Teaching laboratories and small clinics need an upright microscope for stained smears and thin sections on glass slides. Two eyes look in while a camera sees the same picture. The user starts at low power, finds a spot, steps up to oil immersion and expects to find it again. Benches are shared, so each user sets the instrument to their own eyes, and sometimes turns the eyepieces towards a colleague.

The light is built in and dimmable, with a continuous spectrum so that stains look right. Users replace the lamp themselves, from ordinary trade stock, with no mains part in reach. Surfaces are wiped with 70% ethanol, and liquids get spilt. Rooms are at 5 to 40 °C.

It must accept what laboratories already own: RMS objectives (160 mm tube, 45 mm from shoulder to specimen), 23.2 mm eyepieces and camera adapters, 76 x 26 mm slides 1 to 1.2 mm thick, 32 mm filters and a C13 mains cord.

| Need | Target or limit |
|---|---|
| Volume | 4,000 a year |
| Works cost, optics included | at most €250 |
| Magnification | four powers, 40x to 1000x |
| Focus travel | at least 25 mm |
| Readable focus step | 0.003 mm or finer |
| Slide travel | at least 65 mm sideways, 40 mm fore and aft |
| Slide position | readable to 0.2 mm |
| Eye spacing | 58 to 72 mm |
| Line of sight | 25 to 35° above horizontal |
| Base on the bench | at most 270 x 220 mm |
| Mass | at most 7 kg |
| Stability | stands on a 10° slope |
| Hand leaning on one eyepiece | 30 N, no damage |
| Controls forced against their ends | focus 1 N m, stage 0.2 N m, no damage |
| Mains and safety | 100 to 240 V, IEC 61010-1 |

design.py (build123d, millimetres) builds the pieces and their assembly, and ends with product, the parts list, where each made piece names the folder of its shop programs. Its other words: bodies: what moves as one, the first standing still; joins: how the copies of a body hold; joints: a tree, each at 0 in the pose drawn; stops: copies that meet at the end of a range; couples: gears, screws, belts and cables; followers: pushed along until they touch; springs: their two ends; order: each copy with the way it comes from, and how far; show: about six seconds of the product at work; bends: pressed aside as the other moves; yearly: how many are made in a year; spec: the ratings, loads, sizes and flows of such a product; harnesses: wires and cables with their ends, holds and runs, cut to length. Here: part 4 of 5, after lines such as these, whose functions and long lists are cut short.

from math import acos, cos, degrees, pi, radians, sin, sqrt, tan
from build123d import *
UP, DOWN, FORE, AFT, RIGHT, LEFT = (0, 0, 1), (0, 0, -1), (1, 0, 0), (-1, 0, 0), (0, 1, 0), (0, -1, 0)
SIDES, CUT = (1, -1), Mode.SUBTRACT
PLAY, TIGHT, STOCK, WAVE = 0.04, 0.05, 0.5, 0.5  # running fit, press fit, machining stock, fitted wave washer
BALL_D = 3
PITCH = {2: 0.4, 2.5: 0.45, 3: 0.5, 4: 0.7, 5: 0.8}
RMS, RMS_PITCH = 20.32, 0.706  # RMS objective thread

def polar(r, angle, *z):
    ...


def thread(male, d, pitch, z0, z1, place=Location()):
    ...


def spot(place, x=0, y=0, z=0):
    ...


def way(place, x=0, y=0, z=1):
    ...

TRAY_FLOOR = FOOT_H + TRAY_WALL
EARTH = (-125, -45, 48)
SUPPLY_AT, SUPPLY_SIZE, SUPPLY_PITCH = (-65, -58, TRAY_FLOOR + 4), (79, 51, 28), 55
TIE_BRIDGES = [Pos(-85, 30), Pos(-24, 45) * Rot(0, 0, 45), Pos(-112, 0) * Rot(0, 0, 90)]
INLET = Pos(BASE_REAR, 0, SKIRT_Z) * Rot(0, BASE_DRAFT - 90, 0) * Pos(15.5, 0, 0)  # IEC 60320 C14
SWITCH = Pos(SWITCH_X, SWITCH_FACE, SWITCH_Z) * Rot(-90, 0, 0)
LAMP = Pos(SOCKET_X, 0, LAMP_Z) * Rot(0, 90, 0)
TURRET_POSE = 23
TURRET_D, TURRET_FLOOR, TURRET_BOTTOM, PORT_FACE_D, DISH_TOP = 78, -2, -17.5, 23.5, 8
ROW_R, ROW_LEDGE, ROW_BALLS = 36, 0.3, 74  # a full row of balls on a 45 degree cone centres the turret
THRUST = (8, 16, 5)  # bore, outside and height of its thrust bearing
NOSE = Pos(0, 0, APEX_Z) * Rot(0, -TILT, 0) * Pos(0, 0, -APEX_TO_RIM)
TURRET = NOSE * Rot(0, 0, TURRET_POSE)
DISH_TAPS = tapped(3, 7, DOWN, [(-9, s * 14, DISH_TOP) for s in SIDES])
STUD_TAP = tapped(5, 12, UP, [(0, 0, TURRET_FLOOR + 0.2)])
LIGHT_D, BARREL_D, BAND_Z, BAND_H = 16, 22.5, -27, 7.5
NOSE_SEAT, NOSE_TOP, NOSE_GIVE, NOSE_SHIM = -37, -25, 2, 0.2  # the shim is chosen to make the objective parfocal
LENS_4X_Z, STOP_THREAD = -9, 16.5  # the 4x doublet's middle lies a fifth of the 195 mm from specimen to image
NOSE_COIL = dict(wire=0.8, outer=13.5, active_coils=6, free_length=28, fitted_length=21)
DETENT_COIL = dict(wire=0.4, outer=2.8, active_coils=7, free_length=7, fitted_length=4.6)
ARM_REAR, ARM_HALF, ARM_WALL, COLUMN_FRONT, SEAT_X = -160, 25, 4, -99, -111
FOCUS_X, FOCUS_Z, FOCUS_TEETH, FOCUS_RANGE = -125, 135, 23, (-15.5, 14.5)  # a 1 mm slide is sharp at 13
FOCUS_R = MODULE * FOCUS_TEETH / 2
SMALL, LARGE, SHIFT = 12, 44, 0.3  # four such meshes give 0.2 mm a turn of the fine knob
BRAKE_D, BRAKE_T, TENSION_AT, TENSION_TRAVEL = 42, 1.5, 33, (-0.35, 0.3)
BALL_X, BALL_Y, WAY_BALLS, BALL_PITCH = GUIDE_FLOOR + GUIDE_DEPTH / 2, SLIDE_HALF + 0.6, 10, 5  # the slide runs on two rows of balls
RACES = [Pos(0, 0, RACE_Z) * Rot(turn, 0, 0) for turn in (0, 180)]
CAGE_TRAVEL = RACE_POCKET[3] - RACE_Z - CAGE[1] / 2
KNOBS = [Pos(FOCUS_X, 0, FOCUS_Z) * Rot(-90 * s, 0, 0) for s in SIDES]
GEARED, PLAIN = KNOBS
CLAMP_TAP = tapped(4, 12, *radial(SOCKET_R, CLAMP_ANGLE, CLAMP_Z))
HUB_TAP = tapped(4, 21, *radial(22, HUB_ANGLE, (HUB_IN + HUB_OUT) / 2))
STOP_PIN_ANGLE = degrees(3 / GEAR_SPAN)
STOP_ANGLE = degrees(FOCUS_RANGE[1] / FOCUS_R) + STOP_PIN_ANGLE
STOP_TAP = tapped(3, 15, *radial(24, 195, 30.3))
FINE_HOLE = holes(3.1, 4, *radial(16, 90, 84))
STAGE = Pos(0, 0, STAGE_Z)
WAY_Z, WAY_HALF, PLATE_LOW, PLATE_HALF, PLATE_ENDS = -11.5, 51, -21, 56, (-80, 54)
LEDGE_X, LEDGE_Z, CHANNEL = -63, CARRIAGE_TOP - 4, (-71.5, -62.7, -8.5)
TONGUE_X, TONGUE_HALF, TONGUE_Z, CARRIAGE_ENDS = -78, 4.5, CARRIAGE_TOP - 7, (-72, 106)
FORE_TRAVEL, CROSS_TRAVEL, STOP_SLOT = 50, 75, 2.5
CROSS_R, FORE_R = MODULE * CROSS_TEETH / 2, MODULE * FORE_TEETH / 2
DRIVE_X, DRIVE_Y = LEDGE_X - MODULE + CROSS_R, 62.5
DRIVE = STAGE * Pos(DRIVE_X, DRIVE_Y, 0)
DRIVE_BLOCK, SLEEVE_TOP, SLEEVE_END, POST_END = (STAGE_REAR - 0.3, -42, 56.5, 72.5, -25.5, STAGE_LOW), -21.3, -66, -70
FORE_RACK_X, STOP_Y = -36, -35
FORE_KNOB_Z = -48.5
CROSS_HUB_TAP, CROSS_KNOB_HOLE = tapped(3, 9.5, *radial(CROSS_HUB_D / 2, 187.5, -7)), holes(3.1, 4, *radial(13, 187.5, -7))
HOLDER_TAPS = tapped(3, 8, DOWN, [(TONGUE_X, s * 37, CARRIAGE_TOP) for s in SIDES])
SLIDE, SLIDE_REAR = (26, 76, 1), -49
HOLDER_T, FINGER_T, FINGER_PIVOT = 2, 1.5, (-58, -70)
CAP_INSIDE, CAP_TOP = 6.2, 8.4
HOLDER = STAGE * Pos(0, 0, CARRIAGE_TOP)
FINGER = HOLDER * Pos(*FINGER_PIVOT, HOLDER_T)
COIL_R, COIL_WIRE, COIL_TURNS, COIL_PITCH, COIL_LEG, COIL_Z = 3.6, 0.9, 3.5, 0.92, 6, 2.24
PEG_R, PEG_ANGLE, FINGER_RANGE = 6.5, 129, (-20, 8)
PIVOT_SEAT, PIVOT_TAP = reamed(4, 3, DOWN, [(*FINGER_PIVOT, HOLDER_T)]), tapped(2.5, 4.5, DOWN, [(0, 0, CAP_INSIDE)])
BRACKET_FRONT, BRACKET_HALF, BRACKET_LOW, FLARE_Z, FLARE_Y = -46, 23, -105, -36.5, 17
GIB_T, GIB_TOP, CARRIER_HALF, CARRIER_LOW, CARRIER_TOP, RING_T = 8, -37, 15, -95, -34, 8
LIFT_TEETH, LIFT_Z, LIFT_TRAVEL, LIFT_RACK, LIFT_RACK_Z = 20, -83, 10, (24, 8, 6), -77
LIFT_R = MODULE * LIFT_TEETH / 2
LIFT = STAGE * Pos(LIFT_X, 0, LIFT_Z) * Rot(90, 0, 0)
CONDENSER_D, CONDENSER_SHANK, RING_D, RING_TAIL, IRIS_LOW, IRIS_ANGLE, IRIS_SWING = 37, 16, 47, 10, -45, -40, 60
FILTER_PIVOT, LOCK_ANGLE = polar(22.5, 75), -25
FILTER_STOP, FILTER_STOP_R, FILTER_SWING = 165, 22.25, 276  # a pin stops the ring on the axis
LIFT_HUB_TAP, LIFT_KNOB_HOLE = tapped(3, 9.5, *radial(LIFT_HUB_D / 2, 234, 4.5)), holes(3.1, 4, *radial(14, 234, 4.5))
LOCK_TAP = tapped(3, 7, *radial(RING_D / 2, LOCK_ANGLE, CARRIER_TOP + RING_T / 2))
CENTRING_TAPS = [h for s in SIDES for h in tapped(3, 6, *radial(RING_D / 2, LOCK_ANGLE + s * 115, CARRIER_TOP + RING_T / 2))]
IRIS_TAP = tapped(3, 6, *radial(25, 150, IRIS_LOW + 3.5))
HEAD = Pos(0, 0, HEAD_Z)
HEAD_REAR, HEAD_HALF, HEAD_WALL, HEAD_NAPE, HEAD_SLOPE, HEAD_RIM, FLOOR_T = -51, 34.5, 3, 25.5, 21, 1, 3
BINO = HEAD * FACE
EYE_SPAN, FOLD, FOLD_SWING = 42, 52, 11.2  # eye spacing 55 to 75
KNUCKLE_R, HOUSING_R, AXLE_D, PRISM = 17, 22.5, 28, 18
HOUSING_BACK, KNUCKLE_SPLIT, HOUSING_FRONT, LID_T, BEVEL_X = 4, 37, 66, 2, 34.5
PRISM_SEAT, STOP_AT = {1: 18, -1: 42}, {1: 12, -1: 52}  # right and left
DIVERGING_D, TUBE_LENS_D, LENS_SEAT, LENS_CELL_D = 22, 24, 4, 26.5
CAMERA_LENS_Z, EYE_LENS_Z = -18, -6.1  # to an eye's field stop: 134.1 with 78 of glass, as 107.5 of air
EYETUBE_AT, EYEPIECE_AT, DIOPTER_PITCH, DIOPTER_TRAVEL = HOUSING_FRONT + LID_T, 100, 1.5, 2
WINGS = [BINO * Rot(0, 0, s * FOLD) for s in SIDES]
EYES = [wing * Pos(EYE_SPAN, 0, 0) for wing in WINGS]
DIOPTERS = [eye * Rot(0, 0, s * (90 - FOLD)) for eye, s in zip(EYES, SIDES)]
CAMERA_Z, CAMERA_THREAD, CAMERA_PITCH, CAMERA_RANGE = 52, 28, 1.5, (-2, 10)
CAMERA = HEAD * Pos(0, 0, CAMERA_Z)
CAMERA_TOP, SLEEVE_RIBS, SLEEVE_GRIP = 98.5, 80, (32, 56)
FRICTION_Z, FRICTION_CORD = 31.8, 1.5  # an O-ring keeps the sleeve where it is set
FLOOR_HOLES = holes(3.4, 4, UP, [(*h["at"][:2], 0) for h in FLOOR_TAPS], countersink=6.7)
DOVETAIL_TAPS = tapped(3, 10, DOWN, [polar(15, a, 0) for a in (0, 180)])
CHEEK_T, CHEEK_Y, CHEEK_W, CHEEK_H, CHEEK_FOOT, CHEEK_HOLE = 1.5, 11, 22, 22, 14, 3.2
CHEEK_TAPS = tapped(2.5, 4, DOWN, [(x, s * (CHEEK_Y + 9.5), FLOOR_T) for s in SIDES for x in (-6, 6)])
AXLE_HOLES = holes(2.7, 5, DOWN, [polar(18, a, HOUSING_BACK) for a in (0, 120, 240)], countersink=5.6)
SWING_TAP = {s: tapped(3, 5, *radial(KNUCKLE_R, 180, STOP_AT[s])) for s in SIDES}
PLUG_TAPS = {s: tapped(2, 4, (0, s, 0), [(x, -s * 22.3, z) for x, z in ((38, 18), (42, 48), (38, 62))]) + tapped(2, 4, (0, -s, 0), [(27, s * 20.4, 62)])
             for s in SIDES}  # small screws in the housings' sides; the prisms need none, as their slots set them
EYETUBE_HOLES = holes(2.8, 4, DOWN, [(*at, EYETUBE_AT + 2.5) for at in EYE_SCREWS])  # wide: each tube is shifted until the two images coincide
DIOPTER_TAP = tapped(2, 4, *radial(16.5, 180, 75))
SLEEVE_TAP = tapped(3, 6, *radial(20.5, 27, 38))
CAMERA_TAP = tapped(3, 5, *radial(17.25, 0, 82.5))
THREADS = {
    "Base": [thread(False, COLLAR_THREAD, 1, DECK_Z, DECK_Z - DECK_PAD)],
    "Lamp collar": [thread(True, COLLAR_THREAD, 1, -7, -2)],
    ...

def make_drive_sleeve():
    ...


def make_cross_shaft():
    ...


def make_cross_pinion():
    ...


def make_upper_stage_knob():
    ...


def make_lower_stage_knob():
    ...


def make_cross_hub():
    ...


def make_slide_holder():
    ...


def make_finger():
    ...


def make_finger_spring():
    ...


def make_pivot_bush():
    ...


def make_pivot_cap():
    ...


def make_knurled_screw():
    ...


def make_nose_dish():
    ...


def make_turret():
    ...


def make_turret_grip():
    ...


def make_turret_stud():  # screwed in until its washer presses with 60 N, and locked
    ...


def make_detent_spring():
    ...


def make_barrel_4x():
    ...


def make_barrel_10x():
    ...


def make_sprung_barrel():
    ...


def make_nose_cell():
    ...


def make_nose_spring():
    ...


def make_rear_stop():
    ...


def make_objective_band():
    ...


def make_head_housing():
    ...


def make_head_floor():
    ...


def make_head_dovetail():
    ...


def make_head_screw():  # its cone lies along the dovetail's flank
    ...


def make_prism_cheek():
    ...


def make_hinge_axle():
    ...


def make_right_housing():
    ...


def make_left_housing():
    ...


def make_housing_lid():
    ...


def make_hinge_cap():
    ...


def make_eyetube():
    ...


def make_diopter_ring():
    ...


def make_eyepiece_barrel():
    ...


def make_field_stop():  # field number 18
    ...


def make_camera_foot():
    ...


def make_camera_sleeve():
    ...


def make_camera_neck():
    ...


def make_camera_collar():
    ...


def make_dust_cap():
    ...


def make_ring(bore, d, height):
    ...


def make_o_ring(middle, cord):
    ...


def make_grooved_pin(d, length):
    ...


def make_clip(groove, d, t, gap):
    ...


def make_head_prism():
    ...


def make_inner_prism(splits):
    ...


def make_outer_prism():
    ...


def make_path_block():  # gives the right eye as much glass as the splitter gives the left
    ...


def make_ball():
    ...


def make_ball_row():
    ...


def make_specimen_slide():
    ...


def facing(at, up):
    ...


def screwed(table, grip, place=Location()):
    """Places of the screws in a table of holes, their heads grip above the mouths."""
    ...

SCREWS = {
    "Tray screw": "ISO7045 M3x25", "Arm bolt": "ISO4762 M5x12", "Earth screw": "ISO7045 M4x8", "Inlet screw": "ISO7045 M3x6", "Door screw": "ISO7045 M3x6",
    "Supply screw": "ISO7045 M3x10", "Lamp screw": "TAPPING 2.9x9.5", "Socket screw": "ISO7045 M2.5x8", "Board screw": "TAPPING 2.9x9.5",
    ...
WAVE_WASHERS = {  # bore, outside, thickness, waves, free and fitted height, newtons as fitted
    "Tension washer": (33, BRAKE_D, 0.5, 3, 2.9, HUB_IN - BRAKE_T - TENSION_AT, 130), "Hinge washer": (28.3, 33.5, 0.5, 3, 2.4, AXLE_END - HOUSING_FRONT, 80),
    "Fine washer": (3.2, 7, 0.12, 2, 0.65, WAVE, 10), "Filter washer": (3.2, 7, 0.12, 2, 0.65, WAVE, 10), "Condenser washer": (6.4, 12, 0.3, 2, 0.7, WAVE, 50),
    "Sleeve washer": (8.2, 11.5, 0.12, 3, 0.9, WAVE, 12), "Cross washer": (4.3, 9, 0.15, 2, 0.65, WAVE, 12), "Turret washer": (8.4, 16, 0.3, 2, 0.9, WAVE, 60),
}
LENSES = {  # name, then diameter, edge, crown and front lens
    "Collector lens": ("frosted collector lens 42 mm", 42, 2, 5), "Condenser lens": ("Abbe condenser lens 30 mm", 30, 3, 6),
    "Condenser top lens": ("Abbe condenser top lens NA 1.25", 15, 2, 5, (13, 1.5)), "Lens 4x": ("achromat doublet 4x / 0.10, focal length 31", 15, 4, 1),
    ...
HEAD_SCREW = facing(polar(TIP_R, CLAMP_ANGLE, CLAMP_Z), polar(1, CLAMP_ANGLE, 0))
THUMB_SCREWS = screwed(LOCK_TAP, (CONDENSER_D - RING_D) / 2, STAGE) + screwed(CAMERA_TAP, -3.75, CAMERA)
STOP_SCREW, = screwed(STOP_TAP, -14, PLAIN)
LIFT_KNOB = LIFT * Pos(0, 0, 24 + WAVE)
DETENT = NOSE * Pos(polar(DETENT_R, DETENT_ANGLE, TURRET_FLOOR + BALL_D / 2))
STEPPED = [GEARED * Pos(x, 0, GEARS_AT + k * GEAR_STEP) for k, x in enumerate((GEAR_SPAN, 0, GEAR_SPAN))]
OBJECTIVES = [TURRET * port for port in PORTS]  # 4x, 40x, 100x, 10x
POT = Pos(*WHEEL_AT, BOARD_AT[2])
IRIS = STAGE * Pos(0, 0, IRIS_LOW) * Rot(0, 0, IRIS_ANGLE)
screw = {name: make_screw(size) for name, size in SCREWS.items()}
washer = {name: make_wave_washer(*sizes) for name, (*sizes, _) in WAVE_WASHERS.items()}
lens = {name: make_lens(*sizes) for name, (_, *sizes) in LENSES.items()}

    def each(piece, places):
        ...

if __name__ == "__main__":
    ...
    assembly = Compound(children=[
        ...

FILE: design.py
        DRIVE * Rot(0, 0, degrees((FORE_RACK_X - DRIVE_X) / FORE_R) - 90) * make_drive_sleeve(),  # Drive sleeve-1
        DRIVE * Pos(0, 0, SLEEVE_END - WAVE - 0.7) * make_clip(6, 12, 0.7, 4),  # Sleeve clip-1
        DRIVE * Pos(0, 0, FORE_KNOB_Z) * make_upper_stage_knob(),  # Upper stage knob-1
        DRIVE * make_cross_shaft(),  # Cross shaft-1
        DRIVE * Pos(0, 0, CHANNEL[2]) * make_cross_pinion(),  # Cross pinion-1
        DRIVE * Pos(0, 0, POST_END - WAVE) * washer["Cross washer"],  # Cross washer-1
        DRIVE * Pos(0, 0, POST_END - WAVE) * make_cross_hub(),  # Cross hub-1
        DRIVE * Pos(0, 0, POST_END - WAVE) * make_lower_stage_knob(),  # Lower stage knob-1
        *each(screw["Knob set screw"], screwed(CROSS_KNOB_HOLE, -1, DRIVE * Pos(0, 0, POST_END - WAVE)) + screwed(LIFT_KNOB_HOLE, -1, LIFT_KNOB)),  # Knob set screw
        HOLDER * make_slide_holder(),  # Slide holder-1
        *each(make_knurled_screw(), screwed(HOLDER_TAPS, HOLDER_T, STAGE)),  # Knurled screw
        FINGER * make_finger(),  # Finger-1
        FINGER * Pos(polar(PEG_R, PEG_ANGLE, -HOLDER_T + 0.1)) * make_grooved_pin(2, 8),  # Holder peg-1
        FINGER * Pos(polar(PEG_R, -PEG_ANGLE, 0.1)) * make_grooved_pin(2, 4),  # Finger peg-1
        FINGER * make_pivot_bush(),  # Pivot bush-1
        FINGER * Pos(0, 0, COIL_Z) * Rot(0, 0, -90) * make_finger_spring(),  # Finger spring-1
        FINGER * make_pivot_cap(),  # Pivot cap-1
        *each(screw["Pivot screw"], screwed(PIVOT_TAP, CAP_TOP - CAP_INSIDE, FINGER)),  # Pivot screw
        STAGE * Pos(SLIDE_REAR, 0, 0) * make_specimen_slide(),  # Specimen slide-1

        NOSE * make_nose_dish(),  # Nose dish-1
        *each(screw["Dish screw"], screwed(DISH_TAPS, ARM_WALL, NOSE)),  # Dish screw
        DETENT * Pos(0, 0, BALL_D / 2) * make_detent_spring(),  # Detent spring-1
        DETENT * make_ball(),  # Detent ball-1
        TURRET * make_turret(),  # Turret-1
        TURRET * Pos(0, 0, -3) * make_turret_grip(),  # Turret grip-1
        NOSE * Pos(0, 0, ROW_LEDGE + BALL_D / 2) * make_ball_row(),  # Turret balls-1
        NOSE * Pos(0, 0, TURRET_BOTTOM) * make_ring(*THRUST),  # Turret bearing-1
        NOSE * Pos(0, 0, TURRET_BOTTOM - WAVE) * washer["Turret washer"],  # Turret washer-1
        NOSE * make_turret_stud(),  # Turret stud-1
        OBJECTIVES[0] * make_barrel_4x(),  # Barrel 4x-1
        OBJECTIVES[0] * Pos(0, 0, LENS_4X_Z) * lens["Lens 4x"],  # Lens 4x-1
        OBJECTIVES[3] * make_barrel_10x(),  # Barrel 10x-1
        OBJECTIVES[3] * Pos(0, 0, -36) * lens["Lens 10x"],  # Lens 10x-1
        *each(make_sprung_barrel(), OBJECTIVES[1:3]),  # Sprung barrel
        *each(make_ring(13, 15.9, NOSE_SHIM), [place * Pos(0, 0, NOSE_SEAT - NOSE_SHIM) for place in OBJECTIVES[1:3]]),  # Nose shim
        *each(make_nose_cell(), OBJECTIVES[1:3]),  # Nose cell
        OBJECTIVES[1] * Pos(0, 0, -42) * lens["Lens 40x"],  # Lens 40x-1
        OBJECTIVES[2] * Pos(0, 0, -42) * lens["Lens 100x"],  # Lens 100x-1
        *each(make_nose_spring(), [place * Pos(0, 0, NOSE_TOP) for place in OBJECTIVES[1:3]]),  # Nose spring
        *each(make_rear_stop(), OBJECTIVES[1:3]),  # Rear stop
        *each(make_objective_band(), [place * Pos(0, 0, BAND_Z) for place in OBJECTIVES[1:]]),  # Objective band

        HEAD * make_head_dovetail(),  # Head dovetail-1
        HEAD * Pos(0, 0, -LENS_SEAT) * lens["Diverging lens"],  # Diverging lens-1
        *each(lens["Tube lens"], [on * facing((0, 0, z + LENS_SEAT), DOWN) for on, z in ((BINO, EYE_LENS_Z), (CAMERA, CAMERA_LENS_Z))]),  # Tube lens
        HEAD_SCREW * make_head_screw(),  # Head screw-1
        HEAD * make_head_floor(),  # Head floor-1
        *each(screw["Dovetail screw"], screwed(DOVETAIL_TAPS, FLOOR_T, HEAD)),  # Dovetail screw
        *each(make_prism_cheek(), [HEAD, HEAD * Rot(0, 0, 180)]),  # Prism cheek
        *each(screw["Cheek screw"], screwed(CHEEK_TAPS, CHEEK_T, HEAD)),  # Cheek screw
        HEAD * make_head_prism(),  # Head prism-1
        HEAD * make_head_housing(),  # Head housing-1
        *each(screw["Floor screw"], screwed(FLOOR_HOLES, 0, HEAD)),  # Floor screw
        BINO * make_hinge_axle(),  # Hinge axle-1
        *each(screw["Axle screw"], screwed(AXLE_HOLES, 0, BINO)),  # Axle screw
        WINGS[0] * make_right_housing(),  # Right housing-1
        WINGS[1] * make_left_housing(),  # Left housing-1
        *each(screw["Swing screw"], [at for wing, s in zip(WINGS, SIDES) for at in screwed(SWING_TAP[s], -0.6, wing)]),  # Swing screw
        *each(screw["Prism screw"], [at for wing, s in zip(WINGS, SIDES) for at in screwed(PLUG_TAPS[s], 0.2, wing)]),  # Prism screw
        BINO * Pos(0, 0, HOUSING_FRONT) * washer["Hinge washer"],  # Hinge washer-1
        BINO * make_hinge_cap(),  # Hinge cap-1
        WINGS[0] * Pos(0, 0, PRISM_SEAT[1]) * make_inner_prism(True),  # Splitter prism-1
        WINGS[1] * Pos(0, 0, PRISM_SEAT[-1]) * make_inner_prism(False),  # Turning prism-1
        *each(make_outer_prism(), [wing * Pos(0, 0, PRISM_SEAT[s]) for wing, s in zip(WINGS, SIDES)]),  # Outer prism
        EYES[0] * Pos(0, 0, PRISM_SEAT[1] + PRISM) * make_path_block(),  # Path block-1
        *each(make_housing_lid(), [WINGS[0] * Pos(0, 0, HOUSING_FRONT), WINGS[1] * Pos(0, 0, EYETUBE_AT) * Rot(180, 0, 0)]),  # Housing lid
        *each(make_eyetube(), EYES),  # Eyetube
        *each(screw["Eyetube screw"], [at for eye in EYES for at in screwed(EYETUBE_HOLES, 0, eye)]),  # Eyetube screw
        *each(make_diopter_ring(), DIOPTERS),  # Diopter ring
        *each(screw["Diopter screw"], [at for ring in DIOPTERS for at in screwed(DIOPTER_TAP, -0.5, ring)]),  # Diopter screw
        *each(make_eyepiece_barrel(), [eye * Pos(0, 0, EYEPIECE_AT) for eye in EYES]),  # Eyepiece barrel
        *each(lens["Eyepiece lens"], [eye * facing((0, 0, EYEPIECE_AT + 23.5), DOWN) for eye in EYES]),  # Eyepiece lens
        *each(make_field_stop(), [eye * Pos(0, 0, EYEPIECE_AT) for eye in EYES]),  # Field stop
        CAMERA * make_camera_foot(),  # Camera foot-1
        CAMERA * Pos(0, 0, FRICTION_Z) * make_o_ring(31.9, FRICTION_CORD),  # Friction ring-1
        CAMERA * make_camera_sleeve(),  # Camera sleeve-1
        *each(screw["Sleeve screw"], screwed(SLEEVE_TAP, -0.1, CAMERA)),  # Sleeve screw
        CAMERA * make_camera_neck(),  # Camera neck-1
        CAMERA * make_camera_collar(),  # Camera collar-1
        CAMERA * Pos(0, 0, CAMERA_TOP) * make_dust_cap(),  # Dust cap-1
    ])


# Product

CAST, BAR, BRASS, FREE_CUTTING = "aluminium A380", "aluminium 6061-T6", "brass C360", "free-cutting steel 11SMnPb30"
WHITE, BLACK, ANODISED, PLASTIC = "#f0f0ec paint", "black paint", "#202022 anodised", "black plastic"
MADE = {
    (CAST, WHITE): "Base, Arm, Bracket",
    (CAST, BLACK): "Fixed plate, Top plate, Head housing, Right housing, Left housing",
    (BAR, WHITE): "Guide block, Condenser ring",
    (BRASS, WHITE): "Condenser slide",
    (BAR, ANODISED): "Lamp collar, Focus guide, Tension ring, Stop ring, Fine hub, Fine dial, Condenser body, Drive block, Vernier, Cross vernier, Rear stop, "
                     "Hinge cap, Diopter ring, Eyepiece barrel, Field stop, Camera foot, Camera sleeve, Camera collar, Nose dish, Gear carrier",
    (BAR, "aluminium"): "Knob hub, Cross hub, Condenser hub",
    ("aluminium 5052-H32", ANODISED): "Head floor, Housing lid, Prism cheek",
    ("aluminium 5052-H32", "aluminium"): "Knob cap",
    (BRASS, "brass"): "Focus rack, Threaded bush, Plain bush, Gear wheel, Condenser rack, Condenser bush, Stage rack, Pivot bush",
    (BRASS, BLACK): "Eyetube, Hinge axle, Carriage, Stage rail",
    (BRASS, "chrome"): "Thumb screw, Stop screw, Knurled screw, Pivot cap, Turret, Turret stud, Barrel 4x, Barrel 10x, Sprung barrel, Nose cell, Head dovetail, Head screw, Camera neck, Drive post",
    (FREE_CUTTING, "blackened steel"): "Focus pinion, Gear pinion, Sun pinion, Condenser pinion, Cross pinion, Drive sleeve, Cross gib",
    ("alloy steel 42CrMo4", "blackened steel"): "Output wheel, Long pinion",
    ("case-hardening steel 16MnCr5", "steel"): "Focus slide, Focus race",
    ("stainless steel 303", "stainless steel"): "Cross shaft",
    ("stainless steel 420", "stainless steel"): "Fine shaft, Gear pin",
    ("stainless steel 304", "stainless steel"): "Slide holder, Brake disc, Coarse tube, Link plate",
    ("stainless spring steel 301", "stainless steel"): "Finger",
    ("spring steel", "steel"): "Finger spring, Detent spring, Nose spring",
    ("steel DC01", BLACK): "Upper cover, Lower cover",
    ("steel DC01", WHITE): "Rear cover",
    ("steel DC01", "zinc steel"): "Lamp bracket",
    ("PC V0", PLASTIC): "Tray",
    ("PBT-GF30 V0", PLASTIC): "Lamp door",
    ("ABS", PLASTIC): "Right pad, Left pad, Dimmer wheel, Coarse knob, Fine knob, Condenser knob, Filter ring, Upper stage knob, Lower stage knob, Dust cap",
    ("rubber NBR", "black rubber"): "Turret grip, Objective band",
    ("rubber EPDM", "#d9d9cf plastic"): "Foot",
    ("FR4", "green plastic"): "Dimmer board",
}
GLASS = {"finish": "clear", "material": "glass"}
ROCKER_SWITCH, POTENTIOMETER, IRIS_UNIT = "snap-in rocker switch 250 V 6 A, 3 N", "potentiometer 10k, 9 mm, 6 mm flatted shaft, 8 N mm", "iris diaphragm 2 to 28 mm, 10 leaves, 15 N mm"
BOUGHT = {
    **{name: {"bought": size, "finish": "zinc steel"} for name, size in SCREWS.items()},
    **{name: {"bought": "wave washer {0} x {1} x {2}, {3} waves, {4} free, {6} N at {5}".format(*sizes), "material": "spring steel", "flexible": True} for name, sizes in WAVE_WASHERS.items()},
    **{name: {"bought": size, **GLASS} for name, (size, *_) in LENSES.items()},
    "Head prism": {"bought": "cemented 30 degree inclining prism with camera splitter", **GLASS},
    "Splitter prism": {"bought": "beam splitter prism 18 mm, 50:50", **GLASS},
    "Turning prism": {"bought": "right-angle prism 18 x 30, two corners bevelled", **GLASS},
    "Outer prism": {"bought": "right-angle prism 18 x 30", **GLASS},
    "Path block": {"bought": "polished glass cube 18 mm", **GLASS},
    "Specimen slide": {"bought": "microscope slide 76 x 26 x 1", "prop": True, **GLASS},
    "Bulb": {"bought": "halogen bulb G4 6 V 20 W", **GLASS},
    "Lamp socket": {"bought": "ceramic lamp holder G4 with leads", "finish": "white plastic", "material": "steatite", "grams": 8},
    "Supply": {"bought": "enclosed power supply 100-240 V to 6 V 25 W, constant-current limit", "finish": "aluminium", "grams": 200,
               "threads": [thread(False, 3, 0.5, 0, 5, Pos(s * SUPPLY_PITCH / 2, 0, 0)) for s in SIDES]},
    "Inlet": {"bought": "mains inlet C14 with fuse drawer, fuse T1 A", "finish": PLASTIC, "material": "PA6 V0", "grams": 18},
    "Cord plug": {"bought": "C13 plug of the mains cord", "finish": "grey plastic", "material": "PVC", "grams": 30},
    **{name: {"bought": ROCKER_SWITCH, "finish": PLASTIC, "material": "PA6 V0"} for name in ("Switch", "Rocker")},
    **{name: {"bought": POTENTIOMETER, "finish": PLASTIC, "grams": 2} for name in ("Potentiometer", "Potentiometer shaft")},
    **{name: {"bought": IRIS_UNIT, "finish": "blackened steel", "material": "steel DC01"} for name in ("Iris", "Iris lever")},
    "Door insert": {"bought": "INSERT M3x4"}, "Earth washer": {"bought": "serrated lock washer M4", "material": "spring steel"}, "Sleeve clip": {"bought": "DIN6799 6"},
    "Ball cage": {"bought": f"linear ball cage with {WAY_BALLS} balls of 3 mm", "material": "bearing steel 100Cr6"},
    "Turret balls": {"bought": f"{ROW_BALLS} bearing balls of 3 mm, grade 16", "material": "bearing steel 100Cr6"},
    "Detent ball": {"bought": "BALL 3"}, "Friction ring": {"bought": "ORING 30x1.5", "material": "rubber NBR"},
    "Turret bearing": {"bought": "thrust ball bearing F8-16M, 8 x 16 x 5", "material": "bearing steel 100Cr6"},
    "Nose shim": {"bought": "shim washer 13 x 15.9 x 0.2", "material": "brass C260"}, "Shaft bush": {"bought": "wrapped plain bush 3 x 4.5 x 6", "material": "phosphor bronze"},
    "Carrier clip": {"bought": "circlip DIN 471 14 x 1", "material": "spring steel", "flexible": True}, "Carrier shim": {"bought": "shim washer DIN 988 14 x 20 x 0.5", "material": "steel DC01"},
    "Foot washer": {"bought": "large washer ISO 7093 M3", "material": "steel DC01", "finish": "zinc steel"},
    **{name: {"bought": f"grooved pin DIN 1473 {size}", "material": FREE_CUTTING} for name, size in (("Stop pin", "3 x 8"), ("Holder peg", "2 x 8"), ("Filter pin", "2 x 8"), ("Finger peg", "2 x 4"))},
}
HAND_TAPS = {"Arm": CLAMP_TAP, "Stop ring": STOP_TAP, "Carriage": HOLDER_TAPS, "Condenser ring": LOCK_TAP, "Camera collar": CAMERA_TAP, "Nose dish": STUD_TAP}


def threads(name):
    return THREADS.get(name, []) + [thread(False, h["tap"], PITCH[h["tap"]], 0, h["tap_depth"], facing(h["at"], h["along"])) for h in HAND_TAPS.get(name, [])]


def copies(text):
    """Names of copies: "Arm, Foot*2, Stop pin-2" gives Arm-1, Foot-1, Foot-2 and Stop pin-2."""
    names = []
    for word in text.split(", "):
        name, _, count = word.partition("*")
        names += [name] if "-" in name else [f"{name}-{k + 1}" for k in range(int(count or 1))]
    return names


def joined(how, *pairs):
    return [[*copies(pair), how] for pair in pairs]


def joint(name, kind, on, place, span=None, **more):
    """A joint along the place's Z axis; the body that it moves has its name."""
    return {"name": name, "type": kind, "on": on, "moves": name, "at": spot(place), "axis": way(place), **({"range": list(span)} if span else {}), **more}


def put(text, side=UP, travel=30):
    return {"put": [text] if text[0] == "@" else copies(text), "from": side, "travel": travel}


def group(name, first, *steps):
    return {"group": name, "steps": [{"put": copies(first)}, *steps]}


def out_of(table, place=Location()):
    return way(screwed(table, 0, place)[0])


def turns(span, radius):
    return [degrees(mm / radius) for mm in span]


def tabs(copy, by, at, out, row, pitch=7):
    return {"on": copy, "by": by, "at": at, "out": out, "row": row, "pitch": pitch}


def inlet_tab(up, across):
    return tabs("Inlet-1", "spade 4.8", spot(INLET, up, across, -20), way(INLET, z=-1), RIGHT)


def terminals(place):
    return tabs("Supply-1", "ferrule", spot(Pos(SUPPLY_AT), -SUPPLY_SIZE[0] / 2, 7.6 * place, 14), AFT, RIGHT, 7.6)


def loom(name, ends, runs, wires, **holds):
    """Wiring of the tray."""
    return {"name": name, "after": "Board screw-4", "ends": ends, "holds": holds, "runs": runs, "wires": [[*wire, f"0.75 mm2 {colour}", amps] for *wire, colour, amps in wires]}


def act(name, moved, grip, at, by, *curve):
    return {"act": name, "joint": moved, "from": curve[0][0], "to": curve[-1][0], "grip": copies(grip)[0], "at": at, "hold": "Base-1", "by": by, "curve": curve, "source": "worked"}


PAIR, SIGHT, BELOW_NOSE = (1, 2), way(BINO), way(NOSE, z=-1)
FOLDS = [(1, "Right", "Splitter"), (2, "Left", "Turning")]
POWERS, PINIONS = ("4x", "40x", "100x", "10x"), dict(enumerate(copies("Long pinion, Gear pinion*2"), 1))
CLICK = -TURRET_POSE
TIES = [{"tie": "Tray-1", "at": spot(bridge, z=TRAY_FLOOR + 2.8), "along": way(bridge, 1, 0, 0)} for bridge in TIE_BRIDGES]
HARNESSES = [
    loom("Live", {"inlet": inlet_tab(2, 7), "switch": tabs("Switch-1", "spade 4.8", spot(SWITCH, z=-12), LEFT, FORE), "supply": terminals(-2)},
         [["inlet", 110, "fork"], ["supply", 125, "fork"], ["fork", 30, "t1", 69, (-40, 33, 14), "t2", 56, "switch"]],
         [("L", "inlet.1", "switch.1", "brown", 0.3), ("L1", "switch.2", "supply.1", "black", 0.3)], fork={"at": (-112, 22, 17), "along": (1, 1, 0)}, t1=TIES[0], t2=TIES[1]),
    loom("Neutral", {"inlet": inlet_tab(2, -7), "supply": terminals(-1)}, [["inlet", 145, "supply"]], [("N", "inlet.1", "supply.1", "blue", 0.3)]),
    loom("Earth", {"inlet": inlet_tab(8, 0), "stud": tabs("Earth screw-1", "ring M4", EARTH, RIGHT, DOWN), "supply": terminals(0)}, [["inlet", 48, "stud"], ["stud", 150, "supply"]],
         [("PE", "inlet.1", "stud.1", "green-yellow", 0), ("PE", "stud.1", "supply.1", "green-yellow", 0)]),
    loom("Low voltage", {"supply": terminals(1.5), "board": {"board": "Dimmer board-1", "ref": "J1"}}, [["supply", 58, "t3", 70, "board"]],
         [("+6V", "supply.1", "board.1", "red", 3.4), ("GND", "supply.2", "board.2", "black", 3.4)], t3=TIES[2]),
    loom("Lamp", {"board": {"board": "Dimmer board-1", "ref": "J2"}, "lamp": tabs("Lamp socket-1", "lead", spot(LAMP), AFT, RIGHT, 3)}, [["board", 65, "lamp"]],
         [("+6V", "board.1", "lamp.1", "white silicone", 3.4), ("LAMP", "board.2", "lamp.2", "white silicone", 3.4)]),
    {"name": "Mains cord", "runs": [["plug", 140, "wall"]], "cables": [{"kind": "3x0.75 grey mains cord", "d": 6, "from": "plug", "to": "wall", "amps": 0.3}],
     "ends": {"plug": {"on": "Inlet-1", "drawn": "Cord plug-1", "by": "C13", "at": spot(INLET, 3.5, 0, 47), "out": way(INLET)}, "wall": {"by": "open", "at": (-330, -30, 3.5), "out": FORE}}},  # it runs on to a wall plug
]

product = {
    "name": "Trinocular compound microscope",
    "yearly": 4000,
    "pieces": {**{name: {"folder": name.lower().replace(" ", "_"), "material": material, "finish": finish, "threads": threads(name)}
                  for (material, finish), names in MADE.items() for name in names.split(", ")}, **BOUGHT},
    "bodies": {name: copies(text) for name, text in {
        "frame": "Base",
        "power": "Rocker",
        "dimmer": "Dimmer wheel, Potentiometer shaft",
        "tension": "Tension ring",
        "stop": "Stop ring, Stop pin-1",
        "stop screw": "Stop screw",
        "coarse": "Gear carrier, Coarse knob*2, Link plate, Link screw*3, Gear pin, Coarse tube, Shaft bush*2, Knob hub, Hub set screw, Stop pin-2, Knob screw*3",
        "fine": "Fine shaft, Sun pinion, Fine dial, Fine hub, Fine knob*2, Fine set screw*2, Knob cap*2, Fine washer",
        **{f"gear {k}": f"{pinion}, Gear wheel-{k}" for k, pinion in PINIONS.items()},
        "pinion": "Focus pinion, Output wheel",
        **{f"cage {k}": f"Ball cage-{k}" for k in PAIR},
        "focus": "Focus slide, Focus rack, Focus rack screw*2, Bracket, Bracket screw*2, Guide block*2, Block screw*4, Condenser bush, Condenser washer, Fixed plate, "
                 "Plate screw*4, Travel screw, Vernier, Vernier screw*2, Stage rack-1, Stage rack screw*2, Stage rail*2, Rail screw*6, Rail end screw*2",
        "condenser knob": "Condenser pinion, Condenser hub, Condenser knob, Knob set screw-2",
        "condenser": "Condenser slide, Condenser rack, Condenser rack screw*2, Condenser ring, Ring screw*2, Centring screw*2",
        "condenser screw": "Thumb screw-1",
        "condenser body": "Condenser body, Condenser lens, Condenser top lens, Iris, Iris set screw, Filter washer, Filter screw, Filter pin",
        "iris": "Iris lever",
        "filter": "Filter ring",
        "fore": "Top plate, Cross gib, Gib screw*3, Drive block, Cross vernier, Cross vernier screw*2, Drive screw, Carriage stop screw, Drive post, Sleeve washer, Sleeve clip",
        "fore knob": "Drive sleeve, Upper stage knob",
        "cross knob": "Cross shaft, Cross pinion, Cross hub, Lower stage knob, Knob set screw, Cross washer",
        "cross": "Carriage, Stage rack-2, Stage rack screw-3, Stage rack screw-4, Slide holder, Knurled screw*2, Holder peg, Pivot bush, Pivot cap, Pivot screw, "
                 "Finger spring",  # the user can take the holder off by its knurled screws
        "finger": "Finger, Finger peg",
        "specimen": "Specimen slide",
        "detent": "Detent ball",
        "turret": "Turret, Turret grip",
        "objective 4x": "Barrel 4x, Lens 4x",
        "objective 10x": "Barrel 10x, Lens 10x, Objective band-3",
        **{f"objective {POWERS[k]}": f"Sprung barrel-{k}, Nose shim-{k}, Rear stop-{k}, Nose spring-{k}, Objective band-{k}" for k in PAIR},
        "nose 1": "Nose cell-1, Lens 40x",
        "nose 2": "Nose cell-2, Lens 100x",
        "head screw": "Head screw",
        "head": "Head dovetail, Head floor, Dovetail screw*2, Prism cheek*2, Cheek screw*4, Head prism, Head housing, Floor screw*4, Hinge axle, Axle screw*3, Hinge washer, Hinge cap, "
                "Camera foot, Friction ring, Diverging lens, Tube lens*2",
        **{f"fold {k}": f"{side} housing, {glass} prism, Swing screw-{k}, Outer prism-{k}, Housing lid-{k}, Eyetube-{k}, " + "Path block, " * (side == "Right")
                        + ", ".join(f"{name} screw-{count * k - n}" for name, count in (("Eyetube", 3), ("Prism", 4)) for n in range(count)) for k, side, glass in FOLDS},
        **{f"diopter {k}": f"Diopter ring-{k}, Diopter screw-{k}" for k in PAIR},
        **{f"eyepiece {k}": f"Eyepiece barrel-{k}, Eyepiece lens-{k}, Field stop-{k}" for k in PAIR},
        "camera": "Camera sleeve, Sleeve screw, Camera neck, Camera collar",
        "collar screw": "Thumb screw-2",
        "dust cap": "Dust cap",
    }.items()},
    "joins": [
        *joined("press", "Door insert-1, Tray", "Door insert-2, Tray"),  # knurled and melted in
        *joined("press", "Bulb, Lamp socket", "Cord plug, Inlet"),  # plugged into spring contacts and pulled out by hand
        *joined("press", "Potentiometer shaft, Dimmer wheel"),  # a push fit: the flat drives it and the tray's post keeps it on
        *joined("press", "Threaded bush, Arm", "Plain bush, Arm", "Stop pin-1, Stop ring", "Stop pin-2, Knob hub", "Gear pin, Gear carrier", "Fine shaft, Sun pinion",
                *[f"{pinion}, Gear wheel-{k}" for k, pinion in PINIONS.items()], "Condenser bush, Bracket", "Filter pin, Condenser body", "Drive post, Drive block",
                "Drive sleeve, Upper stage knob", "Cross shaft, Cross pinion", "Holder peg, Slide holder", "Pivot bush, Slide holder", "Finger peg, Finger",
                "Camera neck, Camera sleeve", *[f"Shaft bush-{k}, Coarse tube" for k in PAIR]),
        *joined("weld", "Link plate, Coarse tube"),
        *joined("glue", "Right pad, Base", "Left pad, Base", "Collector lens, Lamp collar", "Knob cap-1, Fine knob-1", "Knob cap-2, Fine knob-2", "Fine knob-1, Fine dial", "Fine knob-2, Fine hub",
                "Lower stage knob, Cross hub", "Condenser lens, Condenser body", "Condenser top lens, Condenser body", "Turret grip, Turret", "Lens 4x, Barrel 4x", "Lens 10x, Barrel 10x", "Lens 40x, Nose cell-1",
                "Lens 100x, Nose cell-2", "Objective band-1, Sprung barrel-1", "Objective band-2, Sprung barrel-2", "Objective band-3, Barrel 10x", "Head prism, Prism cheek-1",
                "Head prism, Prism cheek-2", "Splitter prism, Right housing", "Outer prism-1, Right housing", "Turning prism, Left housing", "Outer prism-2, Left housing",
                "Splitter prism, Outer prism-1", "Turning prism, Outer prism-2", "Path block, Outer prism-1", "Diverging lens, Head dovetail", "Tube lens-1, Hinge axle", "Tube lens-2, Camera foot",
                "Condenser knob, Condenser hub", "Camera collar, Camera neck"),
        *joined("glue", "Sleeve screw, Camera sleeve", "Filter screw, Condenser body", "Turret stud, Nose dish", "Hinge cap, Hinge axle", "Pivot screw, Pivot bush",  # screwed, with thread locker
                *[pair for k, side, _ in FOLDS for pair in (f"Diopter screw-{k}, Diopter ring-{k}", f"Rear stop-{k}, Sprung barrel-{k}", f"Swing screw-{k}, {side} housing",
                                                            *[f"Prism screw-{4 * k - n}, {side} housing" for n in range(4)])],
                *[pair for k in PAIR for pair in (f"Preload screw-{k}, Focus guide", f"Centring screw-{k}, Condenser ring")],
                *[pair for k in (1, 2, 3) for pair in (f"Link screw-{k}, Gear carrier", f"Knob screw-{k}, Knob hub")]),
        *joined("snap", "Switch, Tray", "Carrier clip, Threaded bush"),
        *joined("solder", "Potentiometer, Dimmer board"),
    ],
    "joints": [
        joint("power", "hinge", "frame", SWITCH * Rot(-90, 0, 0), (0, 20)),
        joint("dimmer", "hinge", "frame", POT * Pos(0, 0, -5), (0, 280)),
        joint("tension", "screw", "frame", GEARED * Pos(0, 0, 30), [360 * mm for mm in TENSION_TRAVEL], pitch=1),
        joint("stop", "hinge", "frame", PLAIN * Pos(0, 0, 30), (STOP_PIN_ANGLE - STOP_ANGLE, 360 - STOP_PIN_ANGLE - STOP_ANGLE), after={"stop screw": 180}, holds_by=copies("Stop screw, Plain bush")),
        joint("stop screw", "screw", "stop", STOP_SCREW, (0, 29 * 360), pitch=PITCH[3], comes_out=True),

        joint("coarse", "hinge", "frame", PLAIN * Pos(0, 0, -40), turns(FOCUS_RANGE, FOCUS_R), holds_by=copies("Brake disc, Gear carrier")),
        joint("pinion", "hinge", "coarse", PLAIN),
        joint("fine", "hinge", "coarse", PLAIN, holds_by=copies("Fine washer, Coarse tube")),  # 150 turns span the travel; at its ends the carrier slips
        *[joint(f"gear {k + 1}", "hinge", "coarse", place * Rot(180, 0, 0)) for k, place in enumerate(STEPPED)],
        joint("focus", "slide", "frame", Pos(BALL_X, 0, FOCUS_Z), FOCUS_RANGE),
        *[joint(f"cage {k}", "slide", "frame", race * facing((BALL_X, BALL_Y, 0), way(race)), (-CAGE_TRAVEL, CAGE_TRAVEL), holds_by=copies(f"Ball cage-{k}, Focus race-{k}"))
          for k, race in zip(PAIR, RACES)],  # they roll half as far as the slide
        joint("condenser knob", "hinge", "focus", LIFT, turns((-LIFT_TRAVEL, 0), LIFT_R), holds_by=copies("Condenser washer, Condenser hub")),
        joint("condenser", "slide", "focus", STAGE * Pos(BRACKET_FRONT, 0, LIFT_RACK_Z), (-LIFT_TRAVEL, 0)),
        joint("condenser screw", "screw", "condenser", THUMB_SCREWS[0], (0, 11 * 360), pitch=PITCH[3], comes_out=True),
        joint("condenser body", "slide", "condenser", STAGE * facing((0, 0, CARRIER_TOP), DOWN), (0, CONDENSER_SHANK), comes_out=True, after={"condenser screw": 180},
              holds_by=copies("Thumb screw-1, Condenser body")),  # once its shank has left the ring, the hand holds it
        joint("iris", "hinge", "condenser body", IRIS, (0, IRIS_SWING)),
        joint("filter", "hinge", "condenser body", STAGE * Pos(*FILTER_PIVOT, IRIS_LOW), (0, FILTER_SWING), holds_by=copies("Filter washer, Filter ring")),
        joint("fore", "slide", "focus", STAGE * facing((0, 0, WAY_Z), FORE), (0, FORE_TRAVEL)),
        joint("fore knob", "hinge", "fore", DRIVE * facing((0, 0, FORE_KNOB_Z), DOWN), turns((0, FORE_TRAVEL), FORE_R), holds_by=copies("Sleeve washer, Drive sleeve")),
        joint("cross", "slide", "fore", STAGE * facing((TONGUE_X, 0, TONGUE_Z), RIGHT), (-CROSS_TRAVEL / 2, CROSS_TRAVEL / 2)),
        joint("cross knob", "hinge", "fore", DRIVE * facing((0, 0, FORE_KNOB_Z), DOWN), turns((-CROSS_TRAVEL / 2, CROSS_TRAVEL / 2), CROSS_R), holds_by=copies("Cross washer, Drive post")),
        joint("finger", "hinge", "cross", FINGER, FINGER_RANGE),
        joint("specimen", "slide", "cross", STAGE * facing((SLIDE_REAR, 0, 0), FORE), (0, 70), loose=True, after={"finger": FINGER_RANGE[0]}),
        joint("turret", "hinge", "frame", NOSE, holds_by=copies("Detent ball, Turret")),
        joint("detent", "slide", "frame", DETENT, (-1, 0)),
        *[joint(f"objective {power}", "screw", "turret", place * facing((0, 0, 3), DOWN), (0, 7 * 360), pitch=RMS_PITCH, comes_out=True) for power, place in zip(POWERS, OBJECTIVES)],
        *[joint(f"nose {k}", "slide", f"objective {POWERS[k]}", OBJECTIVES[k] * Pos(0, 0, NOSE_TOP), (0, NOSE_GIVE)) for k in PAIR],
        joint("head screw", "screw", "frame", HEAD_SCREW, (0, 19 * 360), pitch=PITCH[4], comes_out=True),
        joint("head", "hinge", "frame", HEAD, after={"head screw": 180}, holds_by=copies("Head screw, Head dovetail")),  # with the screw six turns out it also slides from under the lugs and lifts off
        *[joint(f"fold {k}", "hinge", "head", BINO * Pos(0, 0, KNUCKLE_SPLIT), (-FOLD_SWING, FOLD_SWING), holds_by=copies(pair))
          for k, pair in ((1, "Hinge axle, Right housing"), (2, "Hinge washer, Left housing"))],
        *[joint(f"diopter {k}", "screw", f"fold {k}", EYES[k - 1] * Pos(0, 0, 80), [-s * 360 * DIOPTER_TRAVEL / DIOPTER_PITCH for s in SIDES], pitch=DIOPTER_PITCH) for k in PAIR],
        *[joint(f"eyepiece {k}", "slide", f"diopter {k}", EYES[k - 1] * Pos(0, 0, EYEPIECE_AT), (0, 25), loose=True) for k in PAIR],  # they also turn in their tubes
        joint("camera", "screw", "head", CAMERA * Pos(0, 0, 50), [360 * mm / CAMERA_PITCH for mm in CAMERA_RANGE], pitch=CAMERA_PITCH, holds_by=copies("Friction ring, Camera sleeve")),
        joint("collar screw", "screw", "camera", THUMB_SCREWS[1], (-5 * 360, 9 * 360), pitch=PITCH[3], comes_out=True),  # it meets a camera's barrel 3.8 turns in
        joint("dust cap", "slide", "camera", CAMERA * Pos(0, 0, CAMERA_TOP), (0, 10), loose=True),
    ],
    "stops": [{"joint": name, "at": end, "between": copies(pair)} for name, ends, pair in [
        ("coarse", turns(FOCUS_RANGE, FOCUS_R), "Focus rack, Focus guide"), ("condenser", (-LIFT_TRAVEL, 0), "Condenser rack, Bracket"), ("fore", (0, FORE_TRAVEL), "Top plate, Travel screw"),
        ("cross", (-CROSS_TRAVEL / 2, CROSS_TRAVEL / 2), "Carriage, Carriage stop screw"), ("finger", FINGER_RANGE, "Finger, Holder peg"), ("filter", (0, FILTER_SWING), "Filter ring, Filter pin"),
        *[(f"cage {k}", (-CAGE_TRAVEL, CAGE_TRAVEL), f"Ball cage-{k}, Focus guide") for k in PAIR],
        *[(f"fold {k}", (-FOLD_SWING, FOLD_SWING), f"Swing screw-{k}, Hinge axle") for k in PAIR],
        *[(f"nose {k}", [0], f"Nose cell-{k}, Sprung barrel-{k}") for k in PAIR], *[(f"nose {k}", [NOSE_GIVE], f"Nose cell-{k}, Rear stop-{k}") for k in PAIR],
    ] for end in ends],
    # The pinion's turn with the carrier (coarse) and its turn against it (fine) add up at the rack.
    "couples": [{"follows": follower, "drive": driver, "ratio": ratio, "between": copies(pair)} for follower, driver, ratio, pair in [
        ("gear 3", "fine", -SMALL / LARGE, "Gear wheel-3, Sun pinion"), ("gear 2", "gear 3", -SMALL / LARGE, "Gear wheel-2, Gear pinion-2"),
        ("gear 1", "gear 2", -SMALL / LARGE, "Gear wheel-1, Gear pinion-1"), ("pinion", "gear 1", -SMALL / LARGE, "Output wheel, Long pinion"),
        ("focus", "pinion", radians(FOCUS_R), "Focus rack, Focus pinion"), ("focus", "coarse", radians(FOCUS_R), "Focus rack, Focus pinion"),
        ("condenser", "condenser knob", radians(LIFT_R), "Condenser rack, Condenser pinion"),
        ("fore", "fore knob", radians(FORE_R), "Stage rack-1, Drive sleeve"), ("cross", "cross knob", radians(CROSS_R), "Stage rack-2, Cross pinion"),
    ]],
    "bends": [copies("Tension washer, Tension ring")],
    "followers": [{"joint": "detent", "between": copies("Detent ball, Turret"), "toward": -1}],
    "springs": [
        {"copy": "Detent spring-1", "from": ["frame", spot(DETENT, z=BALL_D / 2 + DETENT_COIL["fitted_length"])], "to": ["detent", spot(DETENT, z=BALL_D / 2)]},
        {"copy": "Finger spring-1", "from": ["cross", spot(FINGER, -COIL_LEG, COIL_R, COIL_Z + COIL_TURNS * COIL_PITCH)], "to": ["finger", spot(FINGER, -COIL_LEG, -COIL_R, COIL_Z)]},
        *[{"copy": f"Nose spring-{k}", "from": [f"objective {POWERS[k]}", spot(OBJECTIVES[k], z=NOSE_TOP + NOSE_COIL["fitted_length"])], "to": [f"nose {k}", spot(OBJECTIVES[k], z=NOSE_TOP)]} for k in PAIR],
    ],
    "harnesses": HARNESSES,
    "order": [
        {"put": ["Arm-1"]},
        put("Plain bush", LEFT), put("Focus pinion", RIGHT, 95), put("Threaded bush", RIGHT, 50),
        group("way", "Focus slide", *[put(name, side, 10) for k, side in zip(PAIR, (RIGHT, LEFT)) for name in (f"Ball cage-{k}", f"Focus race-{k}")]),
        group("guide", "Focus guide", put("@way", FORE), put("Preload screw*2", LEFT), put("Race screw*6", AFT), put("Focus rack", AFT), put("Focus rack screw*2", FORE)),
        put("@guide", FORE), put("Guide screw*4", FORE), put("Upper cover", FORE), put("Lower cover", FORE),
        put("Cover screw*2, Cover screw-5, Cover screw-6", RIGHT), put("Cover screw-3, Cover screw-4, Cover screw-7, Cover screw-8", LEFT),
        put("Rear cover", AFT), put("Cover screw-9, Cover screw-10, Cover screw-11, Cover screw-12", AFT),
        put("Tension ring", RIGHT), put("Tension washer", RIGHT), put("Brake disc", RIGHT),
        group("carrier", "Gear carrier", put("Gear pin", RIGHT)), *[put(name, RIGHT) for name in ("@carrier", "Carrier shim", "Carrier clip", "Coarse knob-1", "Output wheel")],
        group("link", "Coarse tube", put("Link plate", RIGHT), put("Shaft bush-1", LEFT), put("Shaft bush-2", RIGHT)), put("@link", RIGHT, 125), put("Link screw*3", RIGHT),
        group("stop", "Stop ring", put("Stop pin-1", LEFT)), put("@stop", LEFT, 40), put("Stop screw", way(STOP_SCREW)),
        group("hub", "Knob hub", put("Stop pin-2", RIGHT)), put("@hub", LEFT, 40), put("Hub set screw", out_of(HUB_TAP, PLAIN)),
        put("Coarse knob-2", LEFT), put("Knob screw*3", LEFT),
        *[step for k, pinion in PINIONS.items() for step in (group(f"gear {k}", pinion, put(f"Gear wheel-{k}", RIGHT)), put(f"@gear {k}", RIGHT))],
        group("fine shaft", "Fine shaft", put("Sun pinion", RIGHT, 40)), put("@fine shaft", RIGHT, 160), put("Fine washer", LEFT), put("Fine dial", RIGHT), put("Fine hub", LEFT),
        *[step for k, side in zip(PAIR, KNOBS) for step in (put(f"Fine knob-{k}", way(side)), put(f"Fine set screw-{k}", out_of(FINE_HOLE, side)), put(f"Knob cap-{k}", way(side)))],
        put("Bracket", FORE), put("Bracket screw*2", FORE, 70),
        group("lift", "Condenser pinion", put("Condenser bush", LEFT, 40)), put("@lift", LEFT, 40),
        put("Condenser washer", LEFT), put("Condenser hub", LEFT), put("Condenser knob", LEFT), put("Knob set screw-2", out_of(LIFT_KNOB_HOLE, LIFT)),
        group("condenser slide", "Condenser slide", put("Condenser rack", AFT), put("Condenser rack screw*2", FORE), put("Condenser ring"), put("Ring screw*2"),
              *[put(f"Centring screw-{k}", out_of(CENTRING_TAPS[k - 1:]), 8) for k in PAIR]),
        put("@condenser slide", FORE), put("Guide block*2", FORE, 80), put("Block screw*4", FORE),
        group("condenser", "Condenser body", put("Condenser top lens", DOWN, 50), put("Condenser lens", DOWN), put("Iris, Iris lever", DOWN), put("Iris set screw", out_of(IRIS_TAP)),
              put("Filter pin", DOWN), put("Filter ring", DOWN), put("Filter washer", DOWN), put("Filter screw", DOWN)),
        put("@condenser", DOWN, 40), put("Thumb screw-1", out_of(LOCK_TAP)),
        group("carriage", "Carriage", put("Stage rack-2", DOWN), put("Stage rack screw-3, Stage rack screw-4", DOWN)),
        group("cross shaft", "Cross shaft", put("Cross pinion")),
        group("drive", "Drive block", put("Drive post", UP, 60), put("Drive sleeve", DOWN, 55), put("Sleeve washer", DOWN), put("Sleeve clip", AFT), put("@cross shaft", UP, 80)),
        group("stage", "Fixed plate", put("Stage rail*2"), put("Rail screw*6", DOWN), put("Stage rack-1", DOWN), put("Stage rack screw*2", DOWN), put("Top plate", FORE, 150),
              put("Rail end screw*2", FORE), put("Travel screw", DOWN), put("@carriage", RIGHT, 145), put("Cross gib", AFT), put("Gib screw*3"),
              put("@drive", DOWN), put("Drive screw, Carriage stop screw", DOWN), put("Upper stage knob", DOWN, 40), put("Cross washer", DOWN), put("Cross hub", DOWN), put("Lower stage knob", DOWN),
              put("Knob set screw", out_of(CROSS_KNOB_HOLE)), put("Vernier", DOWN), put("Vernier screw*2", DOWN), put("Cross vernier", AFT), put("Cross vernier screw*2", AFT)),
        put("@stage"), put("Plate screw*4", DOWN, 15),
        group("holder", "Slide holder", put("Holder peg"), put("Pivot bush"), put("Finger"), put("Finger peg"), put("Finger spring"), put("Pivot cap"), put("Pivot screw")),
        put("@holder"), put("Knurled screw*2"),
        put("Base", DOWN), put("Arm bolt*4", DOWN, 60), put("Right pad, Left pad"), put("Lamp collar", UP, 15), put("Collector lens", UP, 20),
        put("Inlet", way(INLET)), put("Inlet screw*2", way(INLET)), put("Earth washer", DOWN), put("Earth screw", DOWN),
        group("dimmer", "Dimmer board", put("Potentiometer, Potentiometer shaft", DOWN), put("Dimmer wheel", DOWN)),
        group("lamp", "Lamp bracket", put("Lamp socket", FORE), put("Socket screw*2", FORE)),
        group("tray", "Tray", put("Door insert*2", DOWN), put("Switch, Rocker", RIGHT), put("Supply"), put("Supply screw*2", DOWN), put("@lamp"), put("Lamp screw*2"),
              put("@dimmer"), put("Board screw*4")),
        put("@tray", DOWN, 45), put("Foot*4", DOWN), put("Foot washer*4", DOWN), put("Tray screw*4", DOWN),
        {"put": ["Bulb-1"], "path": [[9, 0, 0], [0, 0, -45]]}, put("Lamp door", DOWN), put("Door screw*2", DOWN),
        group("dish", "Nose dish", put("Detent spring", BELOW_NOSE), put("Detent ball", BELOW_NOSE)),
        group("nosepiece", "Turret", put("Turret balls", way(NOSE), 8), put("@dish", way(NOSE)), *[put(f"Turret {name}", BELOW_NOSE) for name in ("grip", "bearing", "washer", "stud")]),
        put("@nosepiece", BELOW_NOSE), put("Dish screw*2", way(NOSE)),
        *[step for k, power in ((0, "4x"), (3, "10x")) for step in (group(power, f"Barrel {power}", put(f"Lens {power}", way(OBJECTIVES[k]), 45)), put(f"@{power}", way(OBJECTIVES[k], z=-1), 8))],
        *[step for k, power in ((1, "40x"), (2, "100x")) for step in (
            group(power, f"Sprung barrel-{k}", *[put(name, way(OBJECTIVES[k]), 50) for name in (f"Nose shim-{k}", f"Nose cell-{k}", f"Lens {power}", f"Nose spring-{k}", f"Rear stop-{k}")]),
            put(f"@{power}", way(OBJECTIVES[k], z=-1), 8))],
        *[put(f"Objective band-{k}", way(OBJECTIVES[k], z=-1), 25) for k in (1, 2, 3)],
